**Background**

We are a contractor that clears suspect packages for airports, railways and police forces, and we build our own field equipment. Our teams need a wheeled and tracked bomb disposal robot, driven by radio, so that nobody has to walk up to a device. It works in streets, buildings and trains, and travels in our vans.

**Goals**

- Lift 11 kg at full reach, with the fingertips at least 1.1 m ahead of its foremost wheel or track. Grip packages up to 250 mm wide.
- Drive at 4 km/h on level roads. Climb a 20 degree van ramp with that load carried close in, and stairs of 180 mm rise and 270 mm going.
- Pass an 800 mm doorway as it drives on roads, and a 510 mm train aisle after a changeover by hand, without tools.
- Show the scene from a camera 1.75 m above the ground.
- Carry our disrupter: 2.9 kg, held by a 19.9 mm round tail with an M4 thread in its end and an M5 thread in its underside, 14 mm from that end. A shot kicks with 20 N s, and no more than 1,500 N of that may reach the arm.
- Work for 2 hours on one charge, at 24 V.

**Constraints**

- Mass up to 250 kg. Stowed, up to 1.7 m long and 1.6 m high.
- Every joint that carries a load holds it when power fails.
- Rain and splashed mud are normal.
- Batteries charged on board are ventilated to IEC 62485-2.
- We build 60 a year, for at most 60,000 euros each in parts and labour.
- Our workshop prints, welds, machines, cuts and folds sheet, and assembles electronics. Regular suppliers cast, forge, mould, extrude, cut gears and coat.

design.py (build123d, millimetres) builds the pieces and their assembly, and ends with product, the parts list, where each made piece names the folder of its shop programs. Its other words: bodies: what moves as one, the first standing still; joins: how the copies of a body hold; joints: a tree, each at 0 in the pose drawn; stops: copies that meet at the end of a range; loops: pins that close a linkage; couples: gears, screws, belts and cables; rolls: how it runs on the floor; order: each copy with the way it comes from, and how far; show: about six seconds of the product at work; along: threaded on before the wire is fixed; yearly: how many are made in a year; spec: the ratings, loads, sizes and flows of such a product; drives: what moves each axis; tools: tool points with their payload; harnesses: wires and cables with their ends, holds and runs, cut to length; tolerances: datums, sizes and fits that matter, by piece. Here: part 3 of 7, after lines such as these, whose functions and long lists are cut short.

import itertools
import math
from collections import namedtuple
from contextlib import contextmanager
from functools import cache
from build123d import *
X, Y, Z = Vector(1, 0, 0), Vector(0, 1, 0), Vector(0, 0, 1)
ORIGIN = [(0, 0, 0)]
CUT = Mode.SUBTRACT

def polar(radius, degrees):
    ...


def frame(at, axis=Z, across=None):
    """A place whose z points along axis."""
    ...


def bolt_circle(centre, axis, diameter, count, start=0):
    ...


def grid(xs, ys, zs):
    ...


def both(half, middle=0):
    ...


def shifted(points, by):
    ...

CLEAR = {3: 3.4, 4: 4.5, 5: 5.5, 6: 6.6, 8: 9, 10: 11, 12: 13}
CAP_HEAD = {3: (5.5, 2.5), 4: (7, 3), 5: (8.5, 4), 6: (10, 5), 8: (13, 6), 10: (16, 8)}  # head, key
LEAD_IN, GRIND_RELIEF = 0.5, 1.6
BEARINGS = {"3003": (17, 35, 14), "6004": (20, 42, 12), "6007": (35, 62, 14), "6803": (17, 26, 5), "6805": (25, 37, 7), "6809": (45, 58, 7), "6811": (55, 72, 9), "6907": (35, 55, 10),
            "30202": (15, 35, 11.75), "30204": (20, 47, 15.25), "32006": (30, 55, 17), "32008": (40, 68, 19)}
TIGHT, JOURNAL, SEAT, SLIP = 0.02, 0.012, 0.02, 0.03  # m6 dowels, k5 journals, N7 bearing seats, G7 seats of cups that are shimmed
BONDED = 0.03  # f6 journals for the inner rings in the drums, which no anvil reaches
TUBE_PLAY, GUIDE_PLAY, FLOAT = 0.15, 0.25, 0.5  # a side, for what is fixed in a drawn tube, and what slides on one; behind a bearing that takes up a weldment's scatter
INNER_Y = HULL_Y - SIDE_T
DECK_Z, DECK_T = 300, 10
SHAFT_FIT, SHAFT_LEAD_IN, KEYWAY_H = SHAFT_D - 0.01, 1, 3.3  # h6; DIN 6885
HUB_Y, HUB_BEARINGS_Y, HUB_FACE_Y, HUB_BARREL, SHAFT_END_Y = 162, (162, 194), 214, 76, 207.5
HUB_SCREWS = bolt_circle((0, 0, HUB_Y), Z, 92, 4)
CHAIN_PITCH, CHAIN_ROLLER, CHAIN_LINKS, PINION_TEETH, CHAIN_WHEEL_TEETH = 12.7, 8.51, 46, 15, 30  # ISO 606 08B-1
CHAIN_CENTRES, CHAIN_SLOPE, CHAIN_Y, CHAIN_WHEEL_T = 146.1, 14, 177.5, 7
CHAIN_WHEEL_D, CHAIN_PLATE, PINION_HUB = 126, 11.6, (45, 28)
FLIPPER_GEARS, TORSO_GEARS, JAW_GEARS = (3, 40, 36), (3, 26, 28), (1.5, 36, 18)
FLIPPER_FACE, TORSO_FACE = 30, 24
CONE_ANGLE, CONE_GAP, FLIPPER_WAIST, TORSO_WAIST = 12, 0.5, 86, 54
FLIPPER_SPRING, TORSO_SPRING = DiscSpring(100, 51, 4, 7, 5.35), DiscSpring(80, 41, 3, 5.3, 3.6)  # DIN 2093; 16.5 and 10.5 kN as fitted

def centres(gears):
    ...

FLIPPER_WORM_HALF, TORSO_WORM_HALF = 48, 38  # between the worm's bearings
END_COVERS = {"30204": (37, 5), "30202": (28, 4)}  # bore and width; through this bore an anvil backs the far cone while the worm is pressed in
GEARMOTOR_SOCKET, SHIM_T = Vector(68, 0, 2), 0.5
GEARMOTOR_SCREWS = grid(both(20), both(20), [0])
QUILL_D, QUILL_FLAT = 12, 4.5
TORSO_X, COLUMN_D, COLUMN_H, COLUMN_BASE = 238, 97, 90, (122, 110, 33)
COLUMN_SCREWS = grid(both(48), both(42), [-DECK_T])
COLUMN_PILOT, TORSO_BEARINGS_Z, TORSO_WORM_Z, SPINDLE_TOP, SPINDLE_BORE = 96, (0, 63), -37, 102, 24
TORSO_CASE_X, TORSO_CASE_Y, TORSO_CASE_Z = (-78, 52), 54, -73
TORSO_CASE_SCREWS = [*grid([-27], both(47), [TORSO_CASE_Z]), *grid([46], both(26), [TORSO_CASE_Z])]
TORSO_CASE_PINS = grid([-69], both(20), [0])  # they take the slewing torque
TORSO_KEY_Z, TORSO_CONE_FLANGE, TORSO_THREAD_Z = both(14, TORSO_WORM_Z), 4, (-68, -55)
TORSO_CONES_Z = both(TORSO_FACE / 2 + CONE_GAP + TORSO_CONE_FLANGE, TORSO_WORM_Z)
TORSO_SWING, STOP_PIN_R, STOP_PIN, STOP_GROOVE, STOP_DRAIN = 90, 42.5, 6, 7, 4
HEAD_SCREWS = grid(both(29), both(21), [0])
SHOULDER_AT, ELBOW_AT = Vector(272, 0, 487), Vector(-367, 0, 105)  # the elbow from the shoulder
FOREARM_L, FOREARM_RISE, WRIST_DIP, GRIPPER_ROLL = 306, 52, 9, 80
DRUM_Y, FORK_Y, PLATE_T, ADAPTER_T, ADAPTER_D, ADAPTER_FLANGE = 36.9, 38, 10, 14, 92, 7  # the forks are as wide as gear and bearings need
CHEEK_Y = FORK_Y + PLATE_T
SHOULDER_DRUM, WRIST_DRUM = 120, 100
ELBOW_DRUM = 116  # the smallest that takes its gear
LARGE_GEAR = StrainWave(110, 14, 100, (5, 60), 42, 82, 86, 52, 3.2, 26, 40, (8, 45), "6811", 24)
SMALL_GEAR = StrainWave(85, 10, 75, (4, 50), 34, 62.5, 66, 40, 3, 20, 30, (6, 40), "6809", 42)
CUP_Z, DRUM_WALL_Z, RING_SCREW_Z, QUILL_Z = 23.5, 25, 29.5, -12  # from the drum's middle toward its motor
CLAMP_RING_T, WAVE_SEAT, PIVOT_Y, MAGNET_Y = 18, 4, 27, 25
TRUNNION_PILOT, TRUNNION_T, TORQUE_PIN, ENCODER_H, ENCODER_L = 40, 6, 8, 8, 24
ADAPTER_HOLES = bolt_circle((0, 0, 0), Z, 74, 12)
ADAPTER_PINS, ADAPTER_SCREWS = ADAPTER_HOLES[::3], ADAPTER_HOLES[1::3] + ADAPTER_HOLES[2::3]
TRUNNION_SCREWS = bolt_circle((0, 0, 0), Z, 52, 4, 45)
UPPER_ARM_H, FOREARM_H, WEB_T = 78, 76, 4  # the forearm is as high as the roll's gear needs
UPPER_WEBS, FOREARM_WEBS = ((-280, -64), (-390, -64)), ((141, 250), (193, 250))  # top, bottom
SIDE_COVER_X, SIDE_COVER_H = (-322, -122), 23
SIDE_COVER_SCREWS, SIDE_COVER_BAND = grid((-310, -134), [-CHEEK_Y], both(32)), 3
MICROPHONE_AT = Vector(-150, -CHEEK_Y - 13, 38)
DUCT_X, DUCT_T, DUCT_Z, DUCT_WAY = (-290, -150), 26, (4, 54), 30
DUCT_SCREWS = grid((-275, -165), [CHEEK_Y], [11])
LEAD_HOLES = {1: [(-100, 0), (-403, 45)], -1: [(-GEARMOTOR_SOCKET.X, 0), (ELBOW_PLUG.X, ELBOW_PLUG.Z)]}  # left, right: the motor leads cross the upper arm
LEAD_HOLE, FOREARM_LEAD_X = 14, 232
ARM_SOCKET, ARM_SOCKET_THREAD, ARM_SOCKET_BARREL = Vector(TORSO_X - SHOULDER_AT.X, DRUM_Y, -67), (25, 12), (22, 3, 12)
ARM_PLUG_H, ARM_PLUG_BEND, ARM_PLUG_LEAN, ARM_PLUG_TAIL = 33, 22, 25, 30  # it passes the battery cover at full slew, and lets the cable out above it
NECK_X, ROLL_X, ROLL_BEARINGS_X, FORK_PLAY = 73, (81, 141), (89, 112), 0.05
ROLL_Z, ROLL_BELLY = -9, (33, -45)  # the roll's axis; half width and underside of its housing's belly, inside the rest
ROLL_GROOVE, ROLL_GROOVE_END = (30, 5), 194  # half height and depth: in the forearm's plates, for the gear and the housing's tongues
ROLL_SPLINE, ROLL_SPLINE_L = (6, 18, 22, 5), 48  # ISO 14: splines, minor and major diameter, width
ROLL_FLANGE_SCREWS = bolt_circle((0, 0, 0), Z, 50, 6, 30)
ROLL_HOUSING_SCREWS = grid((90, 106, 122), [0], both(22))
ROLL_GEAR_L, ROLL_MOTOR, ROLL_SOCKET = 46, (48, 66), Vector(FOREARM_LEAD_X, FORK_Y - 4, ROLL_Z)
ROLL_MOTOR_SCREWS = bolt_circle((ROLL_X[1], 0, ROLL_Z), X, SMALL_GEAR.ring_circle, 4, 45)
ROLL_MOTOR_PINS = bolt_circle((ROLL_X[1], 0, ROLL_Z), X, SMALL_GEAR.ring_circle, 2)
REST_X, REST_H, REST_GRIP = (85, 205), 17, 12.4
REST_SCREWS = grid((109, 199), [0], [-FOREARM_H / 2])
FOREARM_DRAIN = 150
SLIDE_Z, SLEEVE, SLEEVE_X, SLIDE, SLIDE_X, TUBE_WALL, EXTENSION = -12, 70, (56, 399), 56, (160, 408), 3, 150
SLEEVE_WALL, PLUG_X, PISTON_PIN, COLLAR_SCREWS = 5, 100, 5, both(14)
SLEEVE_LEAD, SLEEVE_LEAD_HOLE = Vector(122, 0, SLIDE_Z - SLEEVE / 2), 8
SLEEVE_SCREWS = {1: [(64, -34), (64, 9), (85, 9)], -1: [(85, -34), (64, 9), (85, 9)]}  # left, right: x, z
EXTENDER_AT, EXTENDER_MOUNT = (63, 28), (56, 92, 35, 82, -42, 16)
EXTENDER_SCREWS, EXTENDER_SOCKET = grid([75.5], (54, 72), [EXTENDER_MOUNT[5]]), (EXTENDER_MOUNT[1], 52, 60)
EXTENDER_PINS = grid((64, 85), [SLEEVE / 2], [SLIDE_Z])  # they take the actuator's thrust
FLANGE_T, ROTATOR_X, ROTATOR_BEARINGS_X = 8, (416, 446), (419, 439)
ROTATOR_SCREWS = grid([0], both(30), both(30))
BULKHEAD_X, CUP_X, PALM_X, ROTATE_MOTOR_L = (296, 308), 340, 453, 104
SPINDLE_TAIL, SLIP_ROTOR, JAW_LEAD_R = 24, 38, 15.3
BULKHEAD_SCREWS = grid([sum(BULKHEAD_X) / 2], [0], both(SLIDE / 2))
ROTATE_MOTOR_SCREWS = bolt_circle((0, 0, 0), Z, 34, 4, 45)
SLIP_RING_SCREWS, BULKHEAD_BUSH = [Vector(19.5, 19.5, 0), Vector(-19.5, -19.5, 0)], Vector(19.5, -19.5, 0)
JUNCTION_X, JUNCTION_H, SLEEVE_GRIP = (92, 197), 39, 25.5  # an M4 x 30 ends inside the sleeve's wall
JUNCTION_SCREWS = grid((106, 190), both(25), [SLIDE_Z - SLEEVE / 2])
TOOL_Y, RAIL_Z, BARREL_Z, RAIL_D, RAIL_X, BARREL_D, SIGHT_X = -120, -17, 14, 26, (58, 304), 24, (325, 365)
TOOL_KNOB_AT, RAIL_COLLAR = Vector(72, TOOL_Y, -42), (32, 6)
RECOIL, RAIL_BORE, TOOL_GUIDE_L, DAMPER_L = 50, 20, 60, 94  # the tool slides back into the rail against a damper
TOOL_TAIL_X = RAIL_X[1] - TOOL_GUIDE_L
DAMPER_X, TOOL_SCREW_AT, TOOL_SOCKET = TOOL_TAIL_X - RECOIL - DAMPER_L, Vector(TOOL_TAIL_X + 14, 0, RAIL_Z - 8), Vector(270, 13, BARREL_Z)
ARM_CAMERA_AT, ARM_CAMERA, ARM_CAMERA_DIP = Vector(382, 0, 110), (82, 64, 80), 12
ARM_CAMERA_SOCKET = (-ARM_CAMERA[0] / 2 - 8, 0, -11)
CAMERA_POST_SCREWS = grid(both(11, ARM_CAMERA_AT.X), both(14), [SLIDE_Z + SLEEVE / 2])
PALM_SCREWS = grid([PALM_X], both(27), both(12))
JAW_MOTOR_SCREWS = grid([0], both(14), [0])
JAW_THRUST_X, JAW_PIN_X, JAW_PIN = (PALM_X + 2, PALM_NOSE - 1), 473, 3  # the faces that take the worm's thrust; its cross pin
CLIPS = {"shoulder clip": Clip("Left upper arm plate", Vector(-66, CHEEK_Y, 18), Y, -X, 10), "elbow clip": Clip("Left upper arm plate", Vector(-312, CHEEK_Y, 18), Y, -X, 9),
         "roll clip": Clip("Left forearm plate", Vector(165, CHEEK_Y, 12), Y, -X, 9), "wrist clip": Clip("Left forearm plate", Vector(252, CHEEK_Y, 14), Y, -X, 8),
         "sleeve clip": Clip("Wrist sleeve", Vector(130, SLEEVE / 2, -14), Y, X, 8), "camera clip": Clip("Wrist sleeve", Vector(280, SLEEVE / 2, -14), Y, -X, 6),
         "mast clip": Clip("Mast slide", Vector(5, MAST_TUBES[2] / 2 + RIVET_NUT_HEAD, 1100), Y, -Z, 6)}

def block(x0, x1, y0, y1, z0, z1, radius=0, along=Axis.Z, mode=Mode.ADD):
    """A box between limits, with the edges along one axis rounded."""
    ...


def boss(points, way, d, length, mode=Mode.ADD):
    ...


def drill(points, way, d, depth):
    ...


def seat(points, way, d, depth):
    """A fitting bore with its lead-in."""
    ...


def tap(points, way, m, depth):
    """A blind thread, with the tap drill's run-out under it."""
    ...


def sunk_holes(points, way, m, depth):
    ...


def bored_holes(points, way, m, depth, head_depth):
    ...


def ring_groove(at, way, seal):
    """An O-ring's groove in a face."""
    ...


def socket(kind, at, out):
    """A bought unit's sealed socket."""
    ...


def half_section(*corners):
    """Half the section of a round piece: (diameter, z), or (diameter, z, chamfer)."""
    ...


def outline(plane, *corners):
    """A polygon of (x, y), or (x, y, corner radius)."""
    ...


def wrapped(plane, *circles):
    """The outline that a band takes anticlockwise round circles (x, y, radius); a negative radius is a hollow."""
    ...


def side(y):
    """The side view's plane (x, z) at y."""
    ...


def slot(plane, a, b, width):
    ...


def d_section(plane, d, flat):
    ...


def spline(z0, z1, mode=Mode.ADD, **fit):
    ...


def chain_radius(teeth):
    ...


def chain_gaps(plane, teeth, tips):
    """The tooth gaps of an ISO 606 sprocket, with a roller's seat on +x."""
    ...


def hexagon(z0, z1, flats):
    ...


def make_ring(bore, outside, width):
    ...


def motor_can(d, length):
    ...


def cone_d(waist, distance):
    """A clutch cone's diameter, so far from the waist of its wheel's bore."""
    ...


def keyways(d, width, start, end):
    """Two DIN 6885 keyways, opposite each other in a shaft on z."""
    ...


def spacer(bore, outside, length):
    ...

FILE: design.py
@cache
def make_traction_motor_shaft():
    end = CHAIN_Y + CHAIN_WHEEL_T / 2 - INNER_Y
    with BuildPart() as shaft:
        revolve(half_section((0, -29.95), (40, -29.95), (40, -10.05), (20, -10.05), (20, end, 1), (0, end)))
        block(7, 12.5, -3, 3, end - 26, end - 2)
    return shaft.part


@cache
def make_chain_pinion():
    half, tips, (hub, length) = CHAIN_WHEEL_T / 2 + 0.1, 66.2, PINION_HUB
    with BuildPart() as pinion:
        revolve(half_section((20, -half), (tips - CHAIN_PITCH, -half), (tips, 1.65 - half), (tips, half - 1.65), (tips - CHAIN_PITCH, half), (hub, half), (hub, length - half), (20, length - half)))
        extrude(chain_gaps(Plane.XY, PINION_TEETH, tips), half, both=True, mode=CUT)
        block(0, 12.8, -3, 3, -half, length, mode=CUT)
        for way in (X, Y):
            drill([Z * length / 2], way, 6, hub)
    return pinion.part


CHAIN_LEAN = math.degrees(math.asin((chain_radius(CHAIN_WHEEL_TEETH) - chain_radius(PINION_TEETH)) / CHAIN_CENTRES))
CHAIN_WRAP = CHAIN_WHEEL_TEETH * (0.5 + CHAIN_LEAN / 180)  # in pitches, as is the free run
CHAIN_RUN = (CHAIN_LINKS - CHAIN_WRAP - PINION_TEETH * (0.5 - CHAIN_LEAN / 180)) / 2
PINION_PHASE, CHAIN_WHEEL_PHASE = 90 + CHAIN_LEAN, 90 + CHAIN_LEAN + CHAIN_RUN * 360 / CHAIN_WHEEL_TEETH


@cache
def make_chain_wheel():
    plane = Plane.XY.offset(CHAIN_Y).rotated((0, 0, CHAIN_WHEEL_PHASE - CHAIN_SLOPE))
    with BuildPart() as wheel:
        boss([(0, 0, CHAIN_Y - CHAIN_WHEEL_T / 2)], Z, CHAIN_WHEEL_D, CHAIN_WHEEL_T)
        extrude(chain_gaps(plane, CHAIN_WHEEL_TEETH, CHAIN_WHEEL_D), CHAIN_WHEEL_T / 2, both=True, mode=CUT)
        drill([(0, 0, HUB_Y)], Z, HUB_BARREL, 30)
        drill(HUB_SCREWS, Z, CLEAR[6], 30)
    return wheel.part


@cache
def make_drive_chain():
    small, large, far = chain_radius(PINION_TEETH), chain_radius(CHAIN_WHEEL_TEETH), Vector(CHAIN_CENTRES, 0)
    top = [polar(small, PINION_PHASE), far + polar(large, PINION_PHASE)]
    bottom = [far + polar(large, -PINION_PHASE), polar(small, -PINION_PHASE)]
    pins = []
    for s in range(CHAIN_LINKS):
        if s < CHAIN_RUN:
            pins.append(top[0] + (top[1] - top[0]) * (s / CHAIN_RUN))
        elif s < CHAIN_RUN + CHAIN_WRAP:
            pins.append(far + polar(large, CHAIN_WHEEL_PHASE - s * 360 / CHAIN_WHEEL_TEETH))
        elif s < 2 * CHAIN_RUN + CHAIN_WRAP:
            pins.append(bottom[0] + (bottom[1] - bottom[0]) * ((s - CHAIN_RUN - CHAIN_WRAP) / CHAIN_RUN))
        else:
            pins.append(polar(small, PINION_PHASE + (CHAIN_LINKS - s) * 360 / PINION_TEETH))
    with BuildPart() as chain:
        for inner, offset in ((0, 4), (1, 5.5)):
            with BuildSketch(Plane.XY.offset(offset), Plane.XY.offset(-offset - 1.5)):
                for a, b in list(zip(pins, pins[1:] + pins[:1]))[inner::2]:
                    add(slot(Plane.XY, (a.X, a.Y), (b.X, b.Y), CHAIN_PLATE))
            extrude(amount=1.5, dir=Z)
        boss(shifted(pins, Z * -4), Z, CHAIN_ROLLER, 8)
        boss(shifted(pins, Z * -8.5), Z, 4.45, 17)
    return chain.part


# ======== Torso ========

def make_torso_column():
    length, width, height = COLUMN_BASE
    swing = TORSO_SWING - math.degrees((STOP_GROOVE - STOP_PIN) / 2 / STOP_PIN_R)
    with BuildPart() as column:
        block(*both(length / 2), *both(width / 2), 0, height, 10)
        chamfer(column.edges().group_by(Axis.Z)[0], 1)
        boss(ORIGIN, Z, COLUMN_D, COLUMN_H)
        boss(ORIGIN, -Z, COLUMN_PILOT - 0.05, 4)
        seat([(0, 0, COLUMN_H)], -Z, 72, 8)
        drill([(0, 0, COLUMN_H)], -Z, 68 - SEAT, COLUMN_H - TORSO_BEARINGS_Z[1])
        seat([(0, 0, -4)], Z, 68 - SEAT, 23)
        drill(ORIGIN, Z, 61, COLUMN_H)
        tap(shifted(COLUMN_SCREWS, Z * DECK_T), Z, 10, 23)
        ring_groove((0, 0, 0), Z, "column")
        with BuildSketch(Plane.XY.offset(COLUMN_H)):  # the stop pin's groove
            with BuildLine(mode=Mode.PRIVATE):
                arc = CenterArc((0, 0), STOP_PIN_R, -swing, 2 * swing)
            SlotArc(arc.edge(), STOP_GROOVE)
        extrude(amount=-STOP_GROOVE, mode=CUT)
        for way in (X, Y, -Y):  # it drains at its middle and both ends
            drill([way * COLUMN_D / 2 + Z * (COLUMN_H - STOP_GROOVE + STOP_DRAIN / 2)], -way, STOP_DRAIN, COLUMN_D / 2 - STOP_PIN_R)
    return column.part


def make_torso_spindle():
    top, shoulder, (end, thread) = SPINDLE_TOP, TORSO_BEARINGS_Z[1] + 19, TORSO_THREAD_Z
    with BuildPart() as spindle:
        revolve(half_section((SPINDLE_BORE, end, 1.5), (40, end, 1), (40, thread), (37.6, thread), (37.6, thread + 3), (39.98, thread + 3), (39.98, -1), (40 + JOURNAL, -1),
                             (40 + JOURNAL, shoulder), (50, shoulder, LEAD_IN), (50, top - 10), (COLUMN_D, top - 10), (COLUMN_D, top, 1), (SPINDLE_BORE, top, 1.5)))
        keyways(40, 12, *TORSO_KEY_Z)
        sunk_holes(shifted(HEAD_SCREWS, Z * (top - 10)), Z, 8, 10)
        drill([(STOP_PIN_R, 0, top)], -Z, STOP_PIN - TIGHT, 10)
    return spindle.part


def make_torso_spacer():
    return spacer(40, 50, -TORSO_CONES_Z[1])


@cache
def make_torso_clutch_cone():
    tip = TORSO_CONE_FLANGE + TORSO_FACE / 2
    with BuildPart() as cone:
        revolve(half_section((40, 0, LEAD_IN), (TORSO_SPRING.outside, 0), (TORSO_SPRING.outside, TORSO_CONE_FLANGE, LEAD_IN), (cone_d(TORSO_WAIST, TORSO_FACE / 2 + CONE_GAP), TORSO_CONE_FLANGE),
                             (cone_d(TORSO_WAIST, CONE_GAP), tip), (40, tip, LEAD_IN)))
        block(*both(20 + KEYWAY_H), *both(6), 0, tip, mode=CUT)  # two DIN 6885 keyways
    return cone.part


def make_torso_gear_case():
    mouth = Vector(-centres(TORSO_GEARS), -TORSO_CASE_Y, TORSO_WORM_Z)
    _, cup, cup_width = BEARINGS["30202"]
    with BuildPart() as case:
        block(*TORSO_CASE_X, *both(TORSO_CASE_Y), TORSO_CASE_Z, -DECK_T, 2)
        boss([(0, 0, -DECK_T)], Z, COLUMN_PILOT - 0.05, 4)
        chamfer(case.edges().group_by(Axis.Z)[-1], LEAD_IN)
        drill(ORIGIN, -Z, 90, -TORSO_CASE_Z - 4)
        drill(ORIGIN, -Z, 20, -TORSO_CASE_Z)
        seat([mouth], Y, cup + SLIP, TORSO_CASE_Y + TORSO_WORM_HALF)
        drill([mouth], Y, cup - SEAT, TORSO_CASE_Y + TORSO_WORM_HALF + cup_width)
        seat([mouth + Y * 2 * TORSO_CASE_Y], -Y, END_COVERS["30202"][0], TORSO_CASE_Y - TORSO_WORM_HALF)
        tap([(frame(mouth, Y) * Pos(p)).position for p in GEARMOTOR_SCREWS], Y, 5, 16)
        drill(TORSO_CASE_SCREWS, Z, CLEAR[5], -TORSO_CASE_Z)
        drill(TORSO_CASE_PINS, -Z, TORQUE_PIN - 0.2, DECK_T + 12.5)
        drill(TORSO_CASE_PINS, -Z, TORQUE_PIN - TIGHT, DECK_T + 10.5)
    return case.part


# ======== Shoulder, elbow and wrist pitch: a drum between two cheeks ========

def ring_faces(gear):
    """The circular spline's faces: toward the drum's cover, and toward the motor."""
    return CUP_Z - gear.length, CUP_Z - gear.length + gear.ring_t


def ring_screws(gear, z):
    return bolt_circle((0, 0, z), Z, gear.ring_circle, 16)


def boss_screws(gear, z):
    return bolt_circle((0, 0, z), Z, gear.boss_circle, 8, 22.5)


def boss_screw_seat(gear):
    """Over the cheek: where a screw's head leaves one and a half diameters of thread in the clamp ring."""
    m, length = gear.boss_screw
    return CUP_Z - gear.boss_t - 1.5 * m + length - CHEEK_Y


def clamp_ring_z(gear):
    return CUP_Z - gear.boss_t - CLAMP_RING_T


def adapter_pilot(gear):
    return BEARINGS[gear.bearing][0] + 5


def drum_bores(gear):
    """The seat of gear and cover from the left; the motor side's bearing and the circular spline's screws from the right."""
    (_, outside, width), floor = BEARINGS[gear.bearing], ring_faces(gear)[1]
    seat([Y * DRUM_Y], -Y, gear.ring, DRUM_Y + floor)
    drill([Y * DRUM_Y], -Y, gear.room, DRUM_Y + DRUM_WALL_Z)
    seat([Y * -DRUM_Y], Y, outside - SEAT, width)
    drill([Y * -DRUM_Y], Y, outside - 4, DRUM_Y)
    bored_holes([(p.X, -DRUM_Y, p.Y) for p in ring_screws(gear, 0)], Y, gear.ring_screw[0], DRUM_Y - floor, DRUM_Y - RING_SCREW_Z)


def make_shoulder_head():
    x, foot = TORSO_X - SHOULDER_AT.X, DECK_Z + SPINDLE_TOP - SHOULDER_AT.Z
    with BuildPart() as head:
        extrude(wrapped(side(DRUM_Y), (x - 44, foot, 0), (x + 44, foot, 0), (x + 54, -67.3, -10), (0, 0, SHOULDER_DRUM / 2), (-63, -31.5, -10), (x - 39, -46.5, 5)), 2 * DRUM_Y, -Y)
        drum_bores(LARGE_GEAR)
        tap(shifted(HEAD_SCREWS, Vector(x, 0, foot)), Z, 8, 17)
        block(*both(12, x), -14, 22, foot, foot + 30, 8, mode=CUT)  # the harness turns here
        drill([ARM_SOCKET], -Y, ARM_SOCKET_THREAD[0] - 1.5, DRUM_Y - 14)
        drill([ARM_SOCKET], -Y, ARM_SOCKET_THREAD[0], ARM_SOCKET_THREAD[1] + 1)  # M25 x 1.5
    return head.part


def make_arm_connector():
    (thread_d, thread_l), (barrel, flange, top) = ARM_SOCKET_THREAD, ARM_SOCKET_BARREL
    with BuildPart() as body:
        revolve(half_section((0, -thread_l), (thread_d, -thread_l, LEAD_IN), (thread_d, 0), (30, 0), (30, flange, LEAD_IN), (barrel, flange), (barrel, top, LEAD_IN), (0, top)))
        for way in (-1, 1):
            block(way * 13.5, way * 15, *both(15), 0, flange, mode=CUT)
    return body.part


ARM_PLUG_WAY = Vector(0, -1, 0).rotate(Axis.X, -ARM_PLUG_LEAN)


def make_arm_plug():
    barrel, flange, top = ARM_SOCKET_BARREL
    with BuildPart() as plug:
        revolve(half_section((barrel, flange), (28, flange, LEAD_IN), (28, top + 1, LEAD_IN), (24, top + 1), (24, ARM_PLUG_H, 3), (0, ARM_PLUG_H), (0, top), (barrel, top)))
        drill(bolt_circle((0, 0, flange), Z, 29, 12, 15), Z, 3, top + 1 - flange)
        boss([Z * ARM_PLUG_BEND], ARM_PLUG_WAY, 15, ARM_PLUG_TAIL)
    return plug.part


def make_elbow_head():
    low, high, neck = ROLL_BELLY[1], FOREARM_H / 2, Vector(NECK_X, 0, ROLL_Z)
    with BuildPart() as head:
        extrude(wrapped(side(DRUM_Y), (NECK_X, low, 0), (NECK_X, high, 0), (49, high + 10, -10), (0, 0, ELBOW_DRUM / 2), (41, low - 10, -10)), 2 * DRUM_Y, -Y)
        drum_bores(LARGE_GEAR)
        seat([neck], -X, 30, 4)
        tap([(frame(neck, X) * Pos(p)).position for p in ROLL_FLANGE_SCREWS], -X, 6, 14.5)
    return head.part


def make_wrist_head():
    plug = SLEEVE / 2 - SLEEVE_WALL - TUBE_PLAY
    low, high = both(plug, SLIDE_Z)
    with BuildPart() as head:
        extrude(wrapped(side(DRUM_Y), (PLUG_X - 2, low + 2, 2), (PLUG_X - 2, high - 2, 2), (53.5, high + 10, -10), (0, 0, WRIST_DRUM / 2), (31, low - 10, -10)), 2 * DRUM_Y, -Y)
        drum_bores(SMALL_GEAR)
        for way in (-1, 1):
            block(SLEEVE_X[0], PLUG_X, way * plug, way * DRUM_Y, low, high, mode=CUT)
            tap([(x, way * plug, z) for x, z in SLEEVE_SCREWS[way]], Y * -way, 6, 18)
    return head.part


def pin_slots(plane, points, d, depth):
    """Radial slots: a register centres the unit, and its dowels take the torque only."""
    for p in points:
        extrude(slot(plane, *[tuple(p + p.normalized() * way)[:2] for way in both(0.5)], d), depth, plane.z_dir, mode=CUT)


@cache
def make_circular_spline(gear):
    back, front = ring_faces(gear)
    with BuildPart() as ring:
        revolve(half_section((gear.cup + 0.1, back), (gear.ring - 0.04, back, LEAD_IN), (gear.ring - 0.04, front, LEAD_IN), (gear.cup + 0.1, front, LEAD_IN)))
        drill(ring_screws(gear, back), Z, CLEAR[gear.ring_screw[0]], gear.ring_t)
    return ring.part


@cache
def make_flexspline(gear):
    mouth, floor, inside = ring_faces(gear)[0] + 0.5, CUP_Z - gear.boss_t, gear.cup - 1.2
    with BuildPart() as cup:
        revolve(half_section((inside, mouth), (gear.cup, mouth), (gear.cup, floor + 0.6), (gear.boss, floor + 0.6), (gear.boss, CUP_Z), (gear.bore, CUP_Z), (gear.bore, floor), (inside, floor)))
        drill(boss_screws(gear, floor), Z, CLEAR[gear.boss_screw[0]], gear.boss_t)
    return cup.part

@cache
def make_wave_generator(gear):
    """Its hub runs in two bearings, which take its thrust. The cam and its thin bearing are drawn round"""
    (back, front), (bore, _, width), cam = ring_faces(gear), BEARINGS["6803"], gear.cup - 1.3
    journal, tail, nose = bore - 0.01, back - WAVE_SEAT, clamp_ring_z(gear)
    with BuildPart() as plug:
        revolve(half_section((0, tail), (journal, tail, LEAD_IN), (journal, tail + width), (19.5, tail + width), (19.5, back + 2), (cam - 20, back + 2), (cam - 20, back + 1), (cam, back + 1),
                             (cam, front, LEAD_IN), (19.5, front), (19.5, nose), (journal, nose), (journal, nose + width, LEAD_IN), (0, nose + width)))
        extrude(d_section(Plane.XY.offset(QUILL_Z), QUILL_D, QUILL_FLAT + 0.02), gear.length, Z, mode=CUT)
    return plug.part


def clamp_ring(gear):
    """The nut plate inside a flexspline; its spigot centres the cup on the motor adapter."""
    (_, outside, width), m = BEARINGS["6803"], gear.boss_screw[0]
    back, floor, spigot = clamp_ring_z(gear), CUP_Z - gear.boss_t, gear.bore + 2 * TIGHT
    with BuildPart() as ring:
        revolve(half_section((outside - SEAT, back, LEAD_IN), (gear.boss, back, 1), (gear.boss, floor, LEAD_IN), (spigot, floor), (spigot, CUP_Z + 2.5, LEAD_IN), (QUILL_D + 2, CUP_Z + 2.5),
                             (QUILL_D + 2, back + width + 0.5), (22, back + width + 0.5), (22, back + width), (outside - SEAT, back + width)))
        tap(boss_screws(gear, floor), -Z, m, 1.75 * m)
    return ring.part


@cache
def make_clamp_ring():
    return clamp_ring(LARGE_GEAR)


def make_wrist_clamp_ring():
    return clamp_ring(SMALL_GEAR)


def drum_cover(gear):
    """Inside: the circular spline's threads and the wave generator's bearing. Outside: the trunnion's bearing and the sensor's magnet."""
    face, m = ring_faces(gear)[0], gear.ring_screw[0]
    with BuildPart() as cover:
        revolve(half_section((0, -DRUM_Y), (gear.ring - 0.04, -DRUM_Y, LEAD_IN), (gear.ring - 0.04, face, LEAD_IN), (0, face)))
        seat([Z * face], -Z, BEARINGS["6803"][1] - SEAT, WAVE_SEAT)
        drill([Z * face], -Z, 22, WAVE_SEAT + 0.5)
        tap(ring_screws(gear, face), -Z, m, 13.5)
        seat([Z * -DRUM_Y], Z, BEARINGS["6907"][1] - SEAT, DRUM_Y - PIVOT_Y + SHIM_T)
        drill([Z * -DRUM_Y], Z, 49, DRUM_Y - PIVOT_Y + 1)
        drill([Z * -DRUM_Y], Z, 10.1, DRUM_Y - MAGNET_Y)
    return cover.part


@cache
def make_drum_cover():
    return drum_cover(LARGE_GEAR)


def make_wrist_drum_cover():
    return drum_cover(SMALL_GEAR)


@cache
def make_quill():
    motor, d = CHEEK_Y + ADAPTER_T - QUILL_Z, QUILL_D - 0.03
    length = motor + 33.5
    with BuildPart() as quill:
        revolve(half_section((0, 0), (d, 0, LEAD_IN), (d, length, LEAD_IN), (0, length)))
        block(QUILL_FLAT, d, *both(d), 0, 22, mode=CUT)
        block(QUILL_FLAT, d, *both(d), motor + 2, length, mode=CUT)
    return quill.part


def motor_adapter(gear):
    """The right-hand trunnion: pinned to the cheek, it carries the drum's bearing, holds the flexspline and seats the gearmotor."""
    journal, pilot, nose, shoulder = BEARINGS[gear.bearing][0] - BONDED, adapter_pilot(gear) - 0.04, CUP_Z - CHEEK_Y, DRUM_Y - CHEEK_Y
    heads, register = boss_screw_seat(gear), gear.bore + 0.04
    floor = heads if gear.pilot > gear.boss_circle else ADAPTER_T - 5
    with BuildPart() as adapter:
        revolve(half_section((16, nose + 3), (register, nose + 3), (register, nose, LEAD_IN), (gear.boss, nose), (journal, nose + 2.5), (journal, shoulder), (pilot, shoulder, LEAD_IN), (pilot, 0),
                             (ADAPTER_D, 0), (ADAPTER_D, ADAPTER_FLANGE, 3), (ADAPTER_D - 12, ADAPTER_FLANGE), (ADAPTER_D - 12, ADAPTER_T, 3), (gear.pilot, ADAPTER_T, LEAD_IN), (gear.pilot, floor), (16, floor)))
        bored_holes(boss_screws(gear, ADAPTER_T), -Z, gear.boss_screw[0], ADAPTER_T - nose, ADAPTER_T - heads)
        drill(shifted(ADAPTER_HOLES, Z * (ADAPTER_FLANGE - 0.5)), Z, CAP_HEAD[6][0] + 1, ADAPTER_T)
        drill(ADAPTER_SCREWS, Z, CLEAR[6], ADAPTER_T)
        drill(ADAPTER_PINS, Z, TORQUE_PIN - TIGHT, ADAPTER_T)
        tap(shifted(GEARMOTOR_SCREWS, Z * ADAPTER_T), -Z, 5, 10.5)
    return adapter.part


@cache
def make_motor_adapter():
    return motor_adapter(LARGE_GEAR)


def make_wrist_motor_adapter():
    return motor_adapter(SMALL_GEAR)


@cache
def make_trunnion():
    journal, pilot, end = BEARINGS["6907"][0] - BONDED, TRUNNION_PILOT - 0.03, PIVOT_Y - CHEEK_Y
    with BuildPart() as trunnion:
        revolve(half_section((18, end), (journal, end, 1), (journal, end + 10), (pilot, end + 10, LEAD_IN), (pilot, 0), (66, 0), (66, TRUNNION_T, LEAD_IN), (18, TRUNNION_T)))
        sunk_holes(shifted(TRUNNION_SCREWS, Z * TRUNNION_T), -Z, 5, TRUNNION_T)
    return trunnion.part


@cache
def make_angle_encoder():
    with BuildPart() as sensor:
        boss(ORIGIN, -Z, 18, ENCODER_L)
        hexagon(0, ENCODER_H, 22)
        socket("M5", (-13, 0, ENCODER_H / 2), -X)
    return sensor.part


@cache
def make_encoder_magnet():
    with BuildPart() as magnet:
        boss(ORIGIN, Z, 10, 3)
    return magnet.part


def cheek_holes(hand, gear, axis, turn=0):
    """The right cheek is pinned and screwed to the motor adapter; the left one carries the trunnion."""
    face = Pos(Vector(axis)) * Rot(0, turn, 0) * frame(Y * hand * CHEEK_Y, Y * hand)
    pilot, screws, m = (TRUNNION_PILOT, TRUNNION_SCREWS, 5) if hand > 0 else (adapter_pilot(gear), ADAPTER_SCREWS, 6)
    seat([face.position], Y * -hand, pilot, PLATE_T)
    drill([(face * Pos(p)).position for p in screws], Y * -hand, m, PLATE_T)
    if hand < 0:
        drill([(face * Pos(p)).position for p in ADAPTER_PINS], Y, TORQUE_PIN - TIGHT, PLATE_T)


def clip_holes(piece, depth, d=4):
    for clip in CLIPS.values():
        if clip.piece == piece:
            drill([clip.screw], -clip.normal, d, depth)


def upper_arm_plate(hand):
    half, inward, face = UPPER_ARM_H / 2, Y * -hand, hand * CHEEK_Y
    with BuildPart() as plate:
        extrude(wrapped(side(face), (0, 0, SHOULDER_DRUM / 2 - 2), (-52, half + 20, -20), (-282, half + 30, -30), (ELBOW_AT.X, ELBOW_AT.Z, ELBOW_DRUM / 2 - 2),
                        (-392, 32 - half, 32), (-52, -half - 20, -20)), PLATE_T, inward)
        cheek_holes(hand, LARGE_GEAR, (0, 0, 0))
        cheek_holes(hand, LARGE_GEAR, ELBOW_AT, -FOREARM_RISE)
        drill([(x, face, z) for x, z in LEAD_HOLES[hand]], inward, LEAD_HOLE, PLATE_T)
        if hand > 0:
            drill(DUCT_SCREWS, inward, 4, PLATE_T)
            clip_holes("Left upper arm plate", PLATE_T)
        else:
            drill(SIDE_COVER_SCREWS, inward, 4, PLATE_T)
            extrude(slot(side(face), (-280, 0), (-164, 0), 36), PLATE_T, inward, mode=CUT)  # hand hole
    return plate.part


def make_left_upper_arm_plate():
    return upper_arm_plate(1)


def make_right_upper_arm_plate():
    return upper_arm_plate(-1)


def forearm_plate(hand):
    half, inward, face = FOREARM_H / 2, Y * -hand, hand * CHEEK_Y
    with BuildPart() as plate:
        extrude(wrapped(side(face), (ROLL_X[0] + 2, half - 2, 2), (ROLL_X[0] + 2, 2 - half, 2), (FOREARM_L - 55, -half - 60, -60), (FOREARM_L, 0, WRIST_DRUM / 2),
                        (FOREARM_L - 55, half + 60, -60)), PLATE_T, inward)
        cheek_holes(hand, SMALL_GEAR, (FOREARM_L, 0, 0), FOREARM_RISE + WRIST_DIP)
        block(0, ROLL_GROOVE_END, 0, hand * (FORK_Y + ROLL_GROOVE[1]), *both(ROLL_GROOVE[0]), 8.5, Axis.Y, CUT)
        sunk_holes(shifted(ROLL_HOUSING_SCREWS, Y * face), inward, 6, PLATE_T)
        if hand > 0:
            drill([(FOREARM_LEAD_X, face, ROLL_Z)], inward, LEAD_HOLE + 2, PLATE_T)  # for the roll motor's plug
            clip_holes("Left forearm plate", PLATE_T)
    return plate.part


def make_left_forearm_plate():
    return forearm_plate(1)


def make_right_forearm_plate():
    return forearm_plate(-1)


def web(span):
    with BuildPart() as plate:
        block(*span, *both(FORK_Y), 0, WEB_T)
    return plate.part


def make_upper_arm_top_web():
    return web(UPPER_WEBS[0])


def make_upper_arm_bottom_web():
    return web(UPPER_WEBS[1])


def make_forearm_top_web():
    return web(FOREARM_WEBS[0])


def make_forearm_bottom_web():
    with BuildPart() as plate:
        add(web(FOREARM_WEBS[1]))
        drill([(REST_SCREWS[1].X, 0, 0)], Z, 4, WEB_T)
    return plate.part


def make_side_cover():
    outer, half = -CHEEK_Y - SIDE_COVER_H, MICROPHONE_AT.Z
    with BuildPart() as cover:
        block(*SIDE_COVER_X, outer, -CHEEK_Y, *both(half), 5, Axis.Y)
        for x in sorted({p.X for p in SIDE_COVER_SCREWS}):
            block(*both(6, x), outer - SIDE_COVER_BAND, outer, *both(half))  # the two bands
        block(SIDE_COVER_X[0] + 20, SIDE_COVER_X[1] - 19, outer + 3, -CHEEK_Y, 4 - half, half - 8, 6, Axis.Y, CUT)
        drill(SIDE_COVER_SCREWS, -Y, CLEAR[4], SIDE_COVER_H + SIDE_COVER_BAND)
        drill([MICROPHONE_AT], -Z, 10, 14)
    return cover.part


def make_microphone():
    with BuildPart() as microphone:
        block(-8, 28, *both(10), 0, 20, 8)
        fillet(microphone.edges().group_by(Axis.Z)[-1], 4)
        boss(ORIGIN, -Z, 10, 8)
        block(*both(2.5), *both(2.1), -8, -5, mode=CUT)  # JST GH 3
    return microphone.part


def make_cable_duct():
    with BuildPart() as duct:
        block(*DUCT_X, CHEEK_Y, CHEEK_Y + DUCT_T, *DUCT_Z, 8, Axis.Y)
        fillet(duct.edges().group_by(Axis.Y)[-1], 5)
        block(*DUCT_X, CHEEK_Y, CHEEK_Y + 16, *both(9, DUCT_WAY), mode=CUT)
        bored_holes(shifted(DUCT_SCREWS, Y * DUCT_T), -Y, 4, DUCT_T, 4)
    return duct.part


# ======== Wrist roll ========

def make_roll_spindle():
    flange, shoulder, thread = ROLL_X[0] - NECK_X - 1, ROLL_BEARINGS_X[0] - NECK_X, ROLL_BEARINGS_X[1] + 17 - NECK_X
    with BuildPart() as spindle:
        revolve(half_section((0, -3), (29.97, -3, LEAD_IN), (29.97, 0), (64, 0), (64, flange), (34.2, flange), (34.2, flange + GRIND_RELIEF), (35, flange + GRIND_RELIEF), (35, shoulder, LEAD_IN),
                             (30 + JOURNAL, shoulder), (30 + JOURNAL, thread - 3), (27.6, thread - 3), (27.6, thread), (30, thread), (30, thread + 8.5, 1), (0, thread + 8.5)))
        spline(-3, thread + 8.5, CUT)
        sunk_holes(shifted(ROLL_FLANGE_SCREWS, Z * flange), -Z, 6, flange)
    return spindle.part


def make_roll_housing():
    (half, depth), (belly, low) = ROLL_GROOVE, ROLL_BELLY
    front, back = grid(ROLL_X, [0], [ROLL_Z])
    flank, tongue, top = FORK_Y - 0.5, FORK_Y + depth - FORK_PLAY, FOREARM_H / 2
    one = [(belly, low), (belly, -top), (flank, -top), (flank, 1 - half), (tongue, 1 - half), (tongue, half - 1), (flank, half - 1), (flank, top)]
    with BuildPart() as housing:
        extrude(outline(Plane.YZ.offset(front.X), *one, *[(-y, z) for y, z in one[::-1]]), back.X - front.X, X)
        seat([front], X, 55 - SEAT, ROLL_BEARINGS_X[0] + 17 - front.X)
        seat([back], -X, 55 - SEAT, back.X - ROLL_BEARINGS_X[1])
        drill([front], X, 49, back.X - front.X)
        for way in (-1, 1):
            tap(shifted(ROLL_HOUSING_SCREWS, Y * way * tongue), Y * -way, 6, 13)
        tap(ROLL_MOTOR_SCREWS, -X, 5, 11.5)
        drill(ROLL_MOTOR_PINS, -X, 4.8, 13)
        drill(ROLL_MOTOR_PINS, -X, 5 - TIGHT, 11)
        tap([(REST_SCREWS[0].X, 0, low)], Z, 4, 8)
    return housing.part


def make_roll_gearmotor():
    face = Vector(ROLL_X[1], 0, ROLL_Z)
    with BuildPart() as motor:
        boss([face], X, SMALL_GEAR.ring, ROLL_GEAR_L)
        add(frame(face + X * ROLL_GEAR_L, X) * motor_can(*ROLL_MOTOR))
        boss([face], -X, 54.92, 3)
        boss([ROLL_SOCKET], -Y, 14, 12)
        drill([face - X * 3], X, 22.1, 8)
        drill([face + X * 5], X, 44.1, 14)
        drill(ROLL_MOTOR_SCREWS, X, CLEAR[5], ROLL_GEAR_L)
        pin_slots(Plane(face, Y, X), [Vector(p.Y, 0) for p in ROLL_MOTOR_PINS], 5, 6)
        socket("push-pull", ROLL_SOCKET, Y)
    return motor.part


def make_roll_gearmotor_output():
    with BuildPart() as shaft:
        revolve(half_section((0, -3), (22, -3), (22, 5.05), (44, 5.05), (44, 18.95), (0, 18.95)))
        spline(-3 - ROLL_SPLINE_L, -3, play=0.04, relief=0.15)
    return shaft.part


def make_forearm_rest():
    low = -FOREARM_H / 2 - REST_H
    with BuildPart() as pad:
        block(*REST_X, *both(40), low, low + REST_H, 6)
        chamfer(pad.edges().group_by(Axis.Z)[0], 2)
        block(0, FOREARM_WEBS[1][0], *both(ROLL_BELLY[0] + 3), ROLL_BELLY[1], 0, 5.5, mode=CUT)  # it covers the roll's housing and gear
        block(ROLL_X[1] - 2, FOREARM_WEBS[1][0], *both(ROLL_BELLY[0] + 3), low + 2.5, 0, 5.5, mode=CUT)
        bored_holes(shifted(REST_SCREWS, Z * -REST_H), Z, 4, REST_H, REST_H - REST_GRIP)
        drill([(FOREARM_DRAIN, 0, low)], Z, 8, REST_H)
    return pad.part


# ======== Wrist extension ========

def square_tube(plane, size, wall, length, radius):
    half = size / 2
    extrude(outline(plane, *[(x * half, y * half, radius) for x, y in ((-1, -1), (1, -1), (1, 1), (-1, 1))]), length, plane.z_dir)
    extrude(outline(plane, *[(x * (half - wall), y * (half - wall)) for x, y in ((-1, -1), (1, -1), (1, 1), (-1, 1))]), length, plane.z_dir, mode=CUT)


def guide_collar(outer, wall, inner, screws):
    """An acetal bush in the mouth of a square tube, which lies at z = 0; screw tips keep it there."""
    with BuildPart() as collar:
        block(*both(outer / 2), *both(outer / 2), 0, 4, 3)
        block(*both(outer / 2 - wall - TUBE_PLAY), *both(outer / 2 - wall - TUBE_PLAY), -20, 0, 2)
        block(*both(inner / 2 + GUIDE_PLAY), *both(inner / 2 + GUIDE_PLAY), -20, 4, 2.6, mode=CUT)
        drill(grid(screws, [-outer / 2], [-10]), Y, CLEAR[4], outer)
    return collar.part


def guide_piston(outer, wall, inner):
    """An acetal guide, pinned in the tail of the sliding tube, which lies at z = 0."""
    with BuildPart() as piston:
        block(*both(outer / 2 - wall - GUIDE_PLAY), *both(outer / 2 - wall - GUIDE_PLAY), -14, 0, 3)
        block(*both(inner / 2 - TUBE_WALL - TUBE_PLAY), *both(inner / 2 - TUBE_WALL - TUBE_PLAY), 0, 16, 3)
        drill([(0, 0, -14)], Z, 8, 30)
        drill([(9, -inner / 2, 8)], Y, PISTON_PIN - TIGHT, inner)
    return piston.part


def make_wrist_collar():
    return guide_collar(SLEEVE, SLEEVE_WALL, SLIDE, COLLAR_SCREWS)


def make_wrist_piston():
    return guide_piston(SLEEVE, SLEEVE_WALL, SLIDE)


def make_wrist_sleeve():
    half = SLEEVE / 2
    with BuildPart() as tube:
        square_tube(Plane((SLEEVE_X[0], 0, SLIDE_Z), Y, X), SLEEVE, SLEEVE_WALL, SLEEVE_X[1] - SLEEVE_X[0], TUBE_WALL)
        for way, spots in SLEEVE_SCREWS.items():
            drill([(x, way * half, z) for x, z in spots], Y * -way, CLEAR[6], SLEEVE_WALL)
        drill(EXTENDER_PINS, -Y, TORQUE_PIN - TIGHT, SLEEVE_WALL)
        drill([(SLEEVE_X[1] - 10, -half, SLIDE_Z + z) for z in COLLAR_SCREWS], Y, 4, SLEEVE)
        drill(JUNCTION_SCREWS, Z, 4, SLEEVE_WALL)
        drill([SLEEVE_LEAD], Z, SLEEVE_LEAD_HOLE, SLEEVE_WALL)
        drill(CAMERA_POST_SCREWS, -Z, 4, SLEEVE_WALL)
        clip_holes("Wrist sleeve", SLEEVE_WALL)
    return tube.part


def make_wrist_slide():
    with BuildPart() as tube:
        square_tube(Plane((SLIDE_X[0], 0, 0), Y, X), SLIDE, TUBE_WALL, SLIDE_X[1] - SLIDE_X[0], TUBE_WALL)
        drill([(SLIDE_X[0] + 8, 9, -SLIDE / 2)], Z, PISTON_PIN - TIGHT, SLIDE)
        for at, way in zip(BULKHEAD_SCREWS, (Z, -Z)):
            sunk_holes([at], way, 4, TUBE_WALL)
    return tube.part


def make_slide_flange():
    half, lug = SLEEVE / 2 - 4, (EXTENDER_AT[0], EXTENDER_AT[1] - SLIDE_Z)
    with BuildPart() as flange:
        extrude(wrapped(Plane.YZ, (-half, -half, 4), (half, -half, 4), (*lug, 14), (-half, half, 4)), FLANGE_T, X)
        drill(ORIGIN, X, 50, FLANGE_T)
        block(0, FLANGE_T, *both(SLIDE / 2 - TUBE_WALL + 0.2), *both(SLIDE / 2 - TUBE_WALL + 0.2), 3, Axis.X, CUT)
        bored_holes(ROTATOR_SCREWS, X, 4, FLANGE_T, 4)
        drill([(0, *lug)], X, CLEAR[8], FLANGE_T)
    return flange.part


def make_extender_mount():
    with BuildPart() as mount:
        block(*EXTENDER_MOUNT, 3, Axis.Y)
        bored_holes([(x, EXTENDER_MOUNT[3], z) for x, z in SLEEVE_SCREWS[1]], -Y, 6, 47, 32)
        drill(EXTENDER_PINS, Y, TORQUE_PIN - TIGHT, 47)
        drill(shifted(EXTENDER_PINS, Y * 47), -Y, CLEAR[TORQUE_PIN], 32)
        bored_holes(shifted(EXTENDER_SCREWS, Z * -58), Z, 5, 58, 21)
    return mount.part


def make_extension_actuator():
    y, z = EXTENDER_AT
    nose = SLIDE_X[1] - 10
    with BuildPart() as actuator:
        block(*EXTENDER_MOUNT[:2], 44, 82, EXTENDER_MOUNT[5], 76, 5, Axis.Y)
        add(frame((72, 44, 55), -Y) * motor_can(38, 94))
        boss([(EXTENDER_MOUNT[1], y, z)], X, 30, nose - EXTENDER_MOUNT[1])
        drill([(nose, y, z)], -X, 16.1, 10)
        drill([(nose - 10, y, z)], -X, 22.1, EXTENSION + 20)
        drill(EXTENDER_SCREWS, Z, 5, 10)
        socket("M8", EXTENDER_SOCKET, X)
    return actuator.part


def push_rod(d, length, nut):
    with BuildPart() as rod:
        revolve(half_section((8, 0), (d, 0), (d, length - 20), (nut, length - 20), (nut, length), (0, length), (0, 20), (8, 20)))
    return rod.part


def make_extension_rod():
    return push_rod(16, EXTENSION + 40, 22)


def make_junction_box():
    top = SLIDE_Z - SLEEVE / 2
    with BuildPart() as box:
        block(*JUNCTION_X, *both(32), top - JUNCTION_H, top, 6)
        chamfer(box.edges().group_by(Axis.Z)[0], 2)
        block(JUNCTION_X[0] + 20, JUNCTION_X[1] - 13, -29, 24, top - JUNCTION_H + 3, top, 9, mode=CUT)
        bored_holes(shifted(JUNCTION_SCREWS, Z * -JUNCTION_H), Z, 4, JUNCTION_H, JUNCTION_H - SLEEVE_GRIP)
        drill([JUNCTION_SOCKET], -Y, 20, 8)
    return box.part


JUNCTION_SOCKET = Vector(160, 32, SLIDE_Z - SLEEVE / 2 - 22)


def make_camera_post():
    foot, (x, _, z), cheek = SLIDE_Z + SLEEVE / 2, ARM_CAMERA_AT, ARM_CAMERA[1] / 2
    with BuildPart() as post:
        block(*both(20, x), -24, cheek + 8, foot, foot + 35, 4, Axis.Y)
        block(*both(20, x), cheek, cheek + 8, foot, z + 16, 4, Axis.Y)
        bored_holes(shifted(CAMERA_POST_SCREWS, Z * 35), -Z, 4, 35, 35 - SLEEVE_GRIP)
        drill([(x, cheek, z)], Y, CLEAR[6], 8)
    return post.part


def make_arm_camera():
    length, width, height = ARM_CAMERA
    with BuildPart() as camera:
        block(*both(length / 2), *both(width / 2), *both(height / 2), 10, Axis.Y)
        fillet(camera.edges().group_by(Axis.Y)[0], 4)
        block(-length / 2 - 8, 0, *both(20), -28, 6, 3, Axis.X)
        block(length / 2 - 5, length, *both(24), *both(26), 6, Axis.X, CUT)
        boss([(length / 2 - 5, 0, 0)], X, 34, 3)
        drill([(0, width / 2, 0)], -Y, 6, 12)
        socket("M8", ARM_CAMERA_SOCKET, -X)
    return camera.part


def lamp_body(d, length):
    revolve(half_section((0, -length / 2), (d, -length / 2, 5), (d, length / 2, 2), (d - 8, length / 2), (d - 16, length / 2 - 5), (0, length / 2 - 3)))


def make_arm_lamp():
    with BuildPart() as lamp:
        lamp_body(38, 62)
        block(-8, 8, -20, 0, -15, 15)
    return lamp.part


# ======== Disrupter mount; the disrupter is bought, and drawn as a solid outside only ========

def make_tool_bracket():
    back, front, _, _, low, high = EXTENDER_MOUNT
    with BuildPart() as bracket:
        extrude(outline(Plane.YZ.offset(back), (TOOL_Y - 20, low, 3), (-SLEEVE / 2, low, 1), (-SLEEVE / 2, high, 1), (-55, high, 3), (-55, -8, 9), (TOOL_Y + 25, -8, 9), (TOOL_Y + 17, 0, 3),
                        (TOOL_Y - 20, 0, 3)), front - back, X)
        seat([(front, TOOL_Y, RAIL_Z)], -X, RAIL_D, front - back)
        for (x, z), y in zip(SLEEVE_SCREWS[-1], (TOOL_Y - 20, -55, -55)):
            bored_holes([(x, y, z)], Y, 6, -SLEEVE / 2 - y, -50 - y)
        drill([TOOL_KNOB_AT], Z, 8, 14)
    return bracket.part


def make_tool_rail():
    """Its collar passes the recoil to the bracket; the knob's dog point sets its roll. -y is its underside."""
    length, collar, floor, knob, screw = (x - RAIL_X[0] for x in (RAIL_X[1], EXTENDER_MOUNT[1], DAMPER_X, TOOL_KNOB_AT.X, TOOL_SCREW_AT.X))
    d, (collar_d, collar_l) = RAIL_D - 0.1, RAIL_COLLAR
    with BuildPart() as rail:
        revolve(half_section((0, 0), (d, 0, 1), (d, collar), (collar_d, collar), (collar_d, collar + collar_l, 1), (d, collar + collar_l), (d, length, LEAD_IN),
                             (RAIL_BORE, length), (RAIL_BORE, floor), (0, floor)))
        sunk_holes(ORIGIN, Z, 5, floor)
        drill([(0, -d / 2, knob)], Y, 6, 4)
        extrude(slot(side(-RAIL_D / 2), (0, screw - RECOIL), (0, screw), CAP_HEAD[5][0] + 0.1), RAIL_D / 2, Y, mode=CUT)
    return rail.part


def make_recoil_damper():
    with BuildPart() as body:
        revolve(half_section((0, 10), (5, 10), (5, 0), (RAIL_BORE - 0.1, 0, 1), (RAIL_BORE - 0.1, DAMPER_L, 1), (6.1, DAMPER_L), (6.1, DAMPER_L - 14), (14.1, DAMPER_L - 14), (14.1, 12), (0, 12)))
    return body.part


def make_recoil_damper_rod():
    with BuildPart() as rod:
        revolve(half_section((0, DAMPER_L - 24), (14, DAMPER_L - 24), (14, DAMPER_L - 15), (6, DAMPER_L - 15), (6, DAMPER_L + RECOIL), (4, DAMPER_L + RECOIL), (4, DAMPER_L + RECOIL + 6, 0.4),
                             (0, DAMPER_L + RECOIL + 6)))
    return rod.part


def make_tool_knob():
    reach = RAIL_Z - TOOL_KNOB_AT.Z - (RAIL_D - 0.1) / 2
    with BuildPart() as knob:
        revolve(half_section((0, -reach - 3), (5.9, -reach - 3, LEAD_IN), (5.9, -reach), (8, -reach, 0.3), (8, 2), (44, 2, 2), (44, 38, 4), (0, 38)))
    return knob.part


def make_disrupter():
    with BuildPart() as tool:
        block(117, 322, *both(13), BARREL_Z - 13, BARREL_Z + 15, 6, Axis.X)
        extrude(slot(side(-13), (222, BARREL_Z), (254, BARREL_Z), 9), 3, -Y)  # the raised pad and stud on its flank
        boss([(294, -13, BARREL_Z)], -Y, 7, 3)
        boss([(320, 0, BARREL_Z)], X, BARREL_D, 349)
        boss([(TOOL_TAIL_X, 0, RAIL_Z)], X, RAIL_BORE - 0.1, 490 - TOOL_TAIL_X)
        boss([(490, 0, RAIL_Z)], X, 26, 160)
        for x in (SIGHT_X[1] + 2, 478, 620):
            block(x, x + 14, *both(6), RAIL_Z, BARREL_Z)
        drill([TOOL_SCREW_AT], -Z, 9, 3)
        drill([TOOL_SCREW_AT], Z, 5, 12)
        drill([(TOOL_TAIL_X, 0, RAIL_Z)], X, 4, 7)
        socket("push-pull", TOOL_SOCKET, Y)
    return tool.part


def make_sight_clamp():
    with BuildPart() as clamp:
        block(*SIGHT_X, *both(20), BARREL_Z - 18, BARREL_Z + 20, 3)
        block(*SIGHT_X, *both(BARREL_D / 2), BARREL_Z - 18, BARREL_Z + BARREL_D / 2, mode=CUT)
        drill(grid(both(10, sum(SIGHT_X) / 2), [20], [BARREL_Z]), -Y, 5, 8)
        sunk_holes([(sum(SIGHT_X) / 2, 0, BARREL_Z + BARREL_D / 2)], Z, 6, 8)
    return clamp.part


def make_sight_camera():
    with BuildPart() as camera:
        lamp_body(38, 66)
        block(-9, 9, -20, 0, -28, 0)
        drill([(0, -20, -17)], Y, 6, 10)
        socket("M5", (0, 0, -33), -Z)
    return camera.part


# ======== Gripper ========

def make_rotator_housing():
    back, front = ROTATOR_X
    with BuildPart() as housing:
        block(back, front, *both(SLEEVE / 2), *both(SLEEVE / 2), 4, Axis.X)
        drill([(back, 0, 0)], X, 65, ROTATOR_BEARINGS_X[0] - back)  # room for the circlip's lugs while it is spread
        seat([(ROTATOR_BEARINGS_X[0], 0, 0)], X, 58 - SEAT, 7)
        seat([(front, 0, 0)], -X, 58 - SEAT, 7)
        drill([(back, 0, 0)], X, 55, front - back)
        tap(shifted(ROTATOR_SCREWS, X * back), X, 4, 9.5)
    return housing.part


def make_gripper_spindle():
    """A cup for the jaw motor; z counts from the palm's back face."""
    tail, cup, groove, shoulder = (x - PALM_X for x in (BULKHEAD_X[1] + 1, CUP_X, ROTATOR_BEARINGS_X[0], ROTATOR_X[1]))
    with BuildPart() as spindle:
        revolve(half_section((12, tail), (SPINDLE_TAIL - 0.02, tail, LEAD_IN), (SPINDLE_TAIL - 0.02, cup), (42, cup, 1), (42, groove - 6), (45 + JOURNAL, groove - 6, LEAD_IN),
                             (45 + JOURNAL, groove - 1.85), (42.5, groove - 1.85), (42.5, groove),
                             (45 + JOURNAL, groove), (45 + JOURNAL, shoulder), (49, shoulder), (49, shoulder + 1), (70, shoulder + 1), (70, 0, LEAD_IN), (37, 0, LEAD_IN), (37, cup + 6), (12, cup + 6)))
        block(0, 7.8, -2, 2, tail, cup + 6, mode=CUT)  # DIN 6885
        drill([(-JAW_LEAD_R, 0, cup)], Z, 6, 6)
        sunk_holes([(p.Y, p.Z, shoulder + 1) for p in PALM_SCREWS], Z, 4, 6)
    return spindle.part


def make_motor_bulkhead():
    half, thick = SLIDE / 2 - TUBE_WALL - TUBE_PLAY, BULKHEAD_X[1] - BULKHEAD_X[0]
    with BuildPart() as plate:
        block(*both(half), *both(half), 0, thick, 4)
        seat(ORIGIN, Z, 22, thick)
        sunk_holes(shifted(ROTATE_MOTOR_SCREWS, Z * thick), -Z, 4, thick)
        drill(SLIP_RING_SCREWS, Z, CLEAR[3], thick)
        drill([BULKHEAD_BUSH], Z, 8, thick)
        for way in (-1, 1):
            tap([(0, way * half, thick / 2)], Y * -way, 4, 8.5)
    return plate.part


def round_gearmotor(d, length, pilot, shaft, screws, m):
    """A planetary gearmotor behind its face at z = 0."""
    with BuildPart() as motor:
        add(Rot(180, 0, 0) * motor_can(d, length))
        boss(ORIGIN, Z, pilot - 0.04, 2)
        drill([(0, 0, 2)], -Z, shaft + 0.1, 12)
        drill([(0, 0, -10)], -Z, d - 7.9, 6)
        drill(screws, -Z, m, 9)
    return motor.part


def gearmotor_shaft(d, shaft, length):
    revolve(half_section((0, -15.95), (d - 8, -15.95), (d - 8, -10.05), (shaft, -10.05), (shaft, length, LEAD_IN), (0, length)))


def make_rotate_gearmotor():
    with BuildPart() as motor:
        add(round_gearmotor(42, ROTATE_MOTOR_L, 22, 12, ROTATE_MOTOR_SCREWS, 4))
        block(*both(8), *both(2.7), *both(4.5, -ROTATE_MOTOR_L), mode=CUT)  # JST PA 7
    return motor.part


def make_rotate_gearmotor_shaft():
    with BuildPart() as shaft:
        gearmotor_shaft(42, 11.98, 44)
        block(4, 7.5, *both(1.99), 14, 42)  # DIN 6885 4 x 4 x 28
    return shaft.part


def make_jaw_gearmotor():
    return round_gearmotor(36, 82, 22, 8, [(p.Y, p.Z, 0) for p in JAW_MOTOR_SCREWS], 3)


def make_jaw_gearmotor_shaft():
    with BuildPart() as shaft:
        gearmotor_shaft(36, 7.98, 26)
        extrude(slot(Plane.YZ, *[(0, z) for z in both(0.3, JAW_PIN_X - PALM_X)], JAW_PIN + 0.02), 4, both=True, mode=CUT)  # long, so that the pin passes on no thrust
    return shaft.part


def make_gripper_slip_ring():
    with BuildPart() as stator:
        block(*both(24), *both(24), 0, 26, 5)
        drill(ORIGIN, Z, SPINDLE_TAIL + 2, 2)
        drill([(0, 0, 2)], Z, SLIP_ROTOR + 0.1, 24)
        drill(SLIP_RING_SCREWS, Z, 3, 10)
    return stator.part


def make_gripper_slip_ring_rotor():
    return make_ring(SPINDLE_TAIL - 0.1, SLIP_ROTOR, 24)
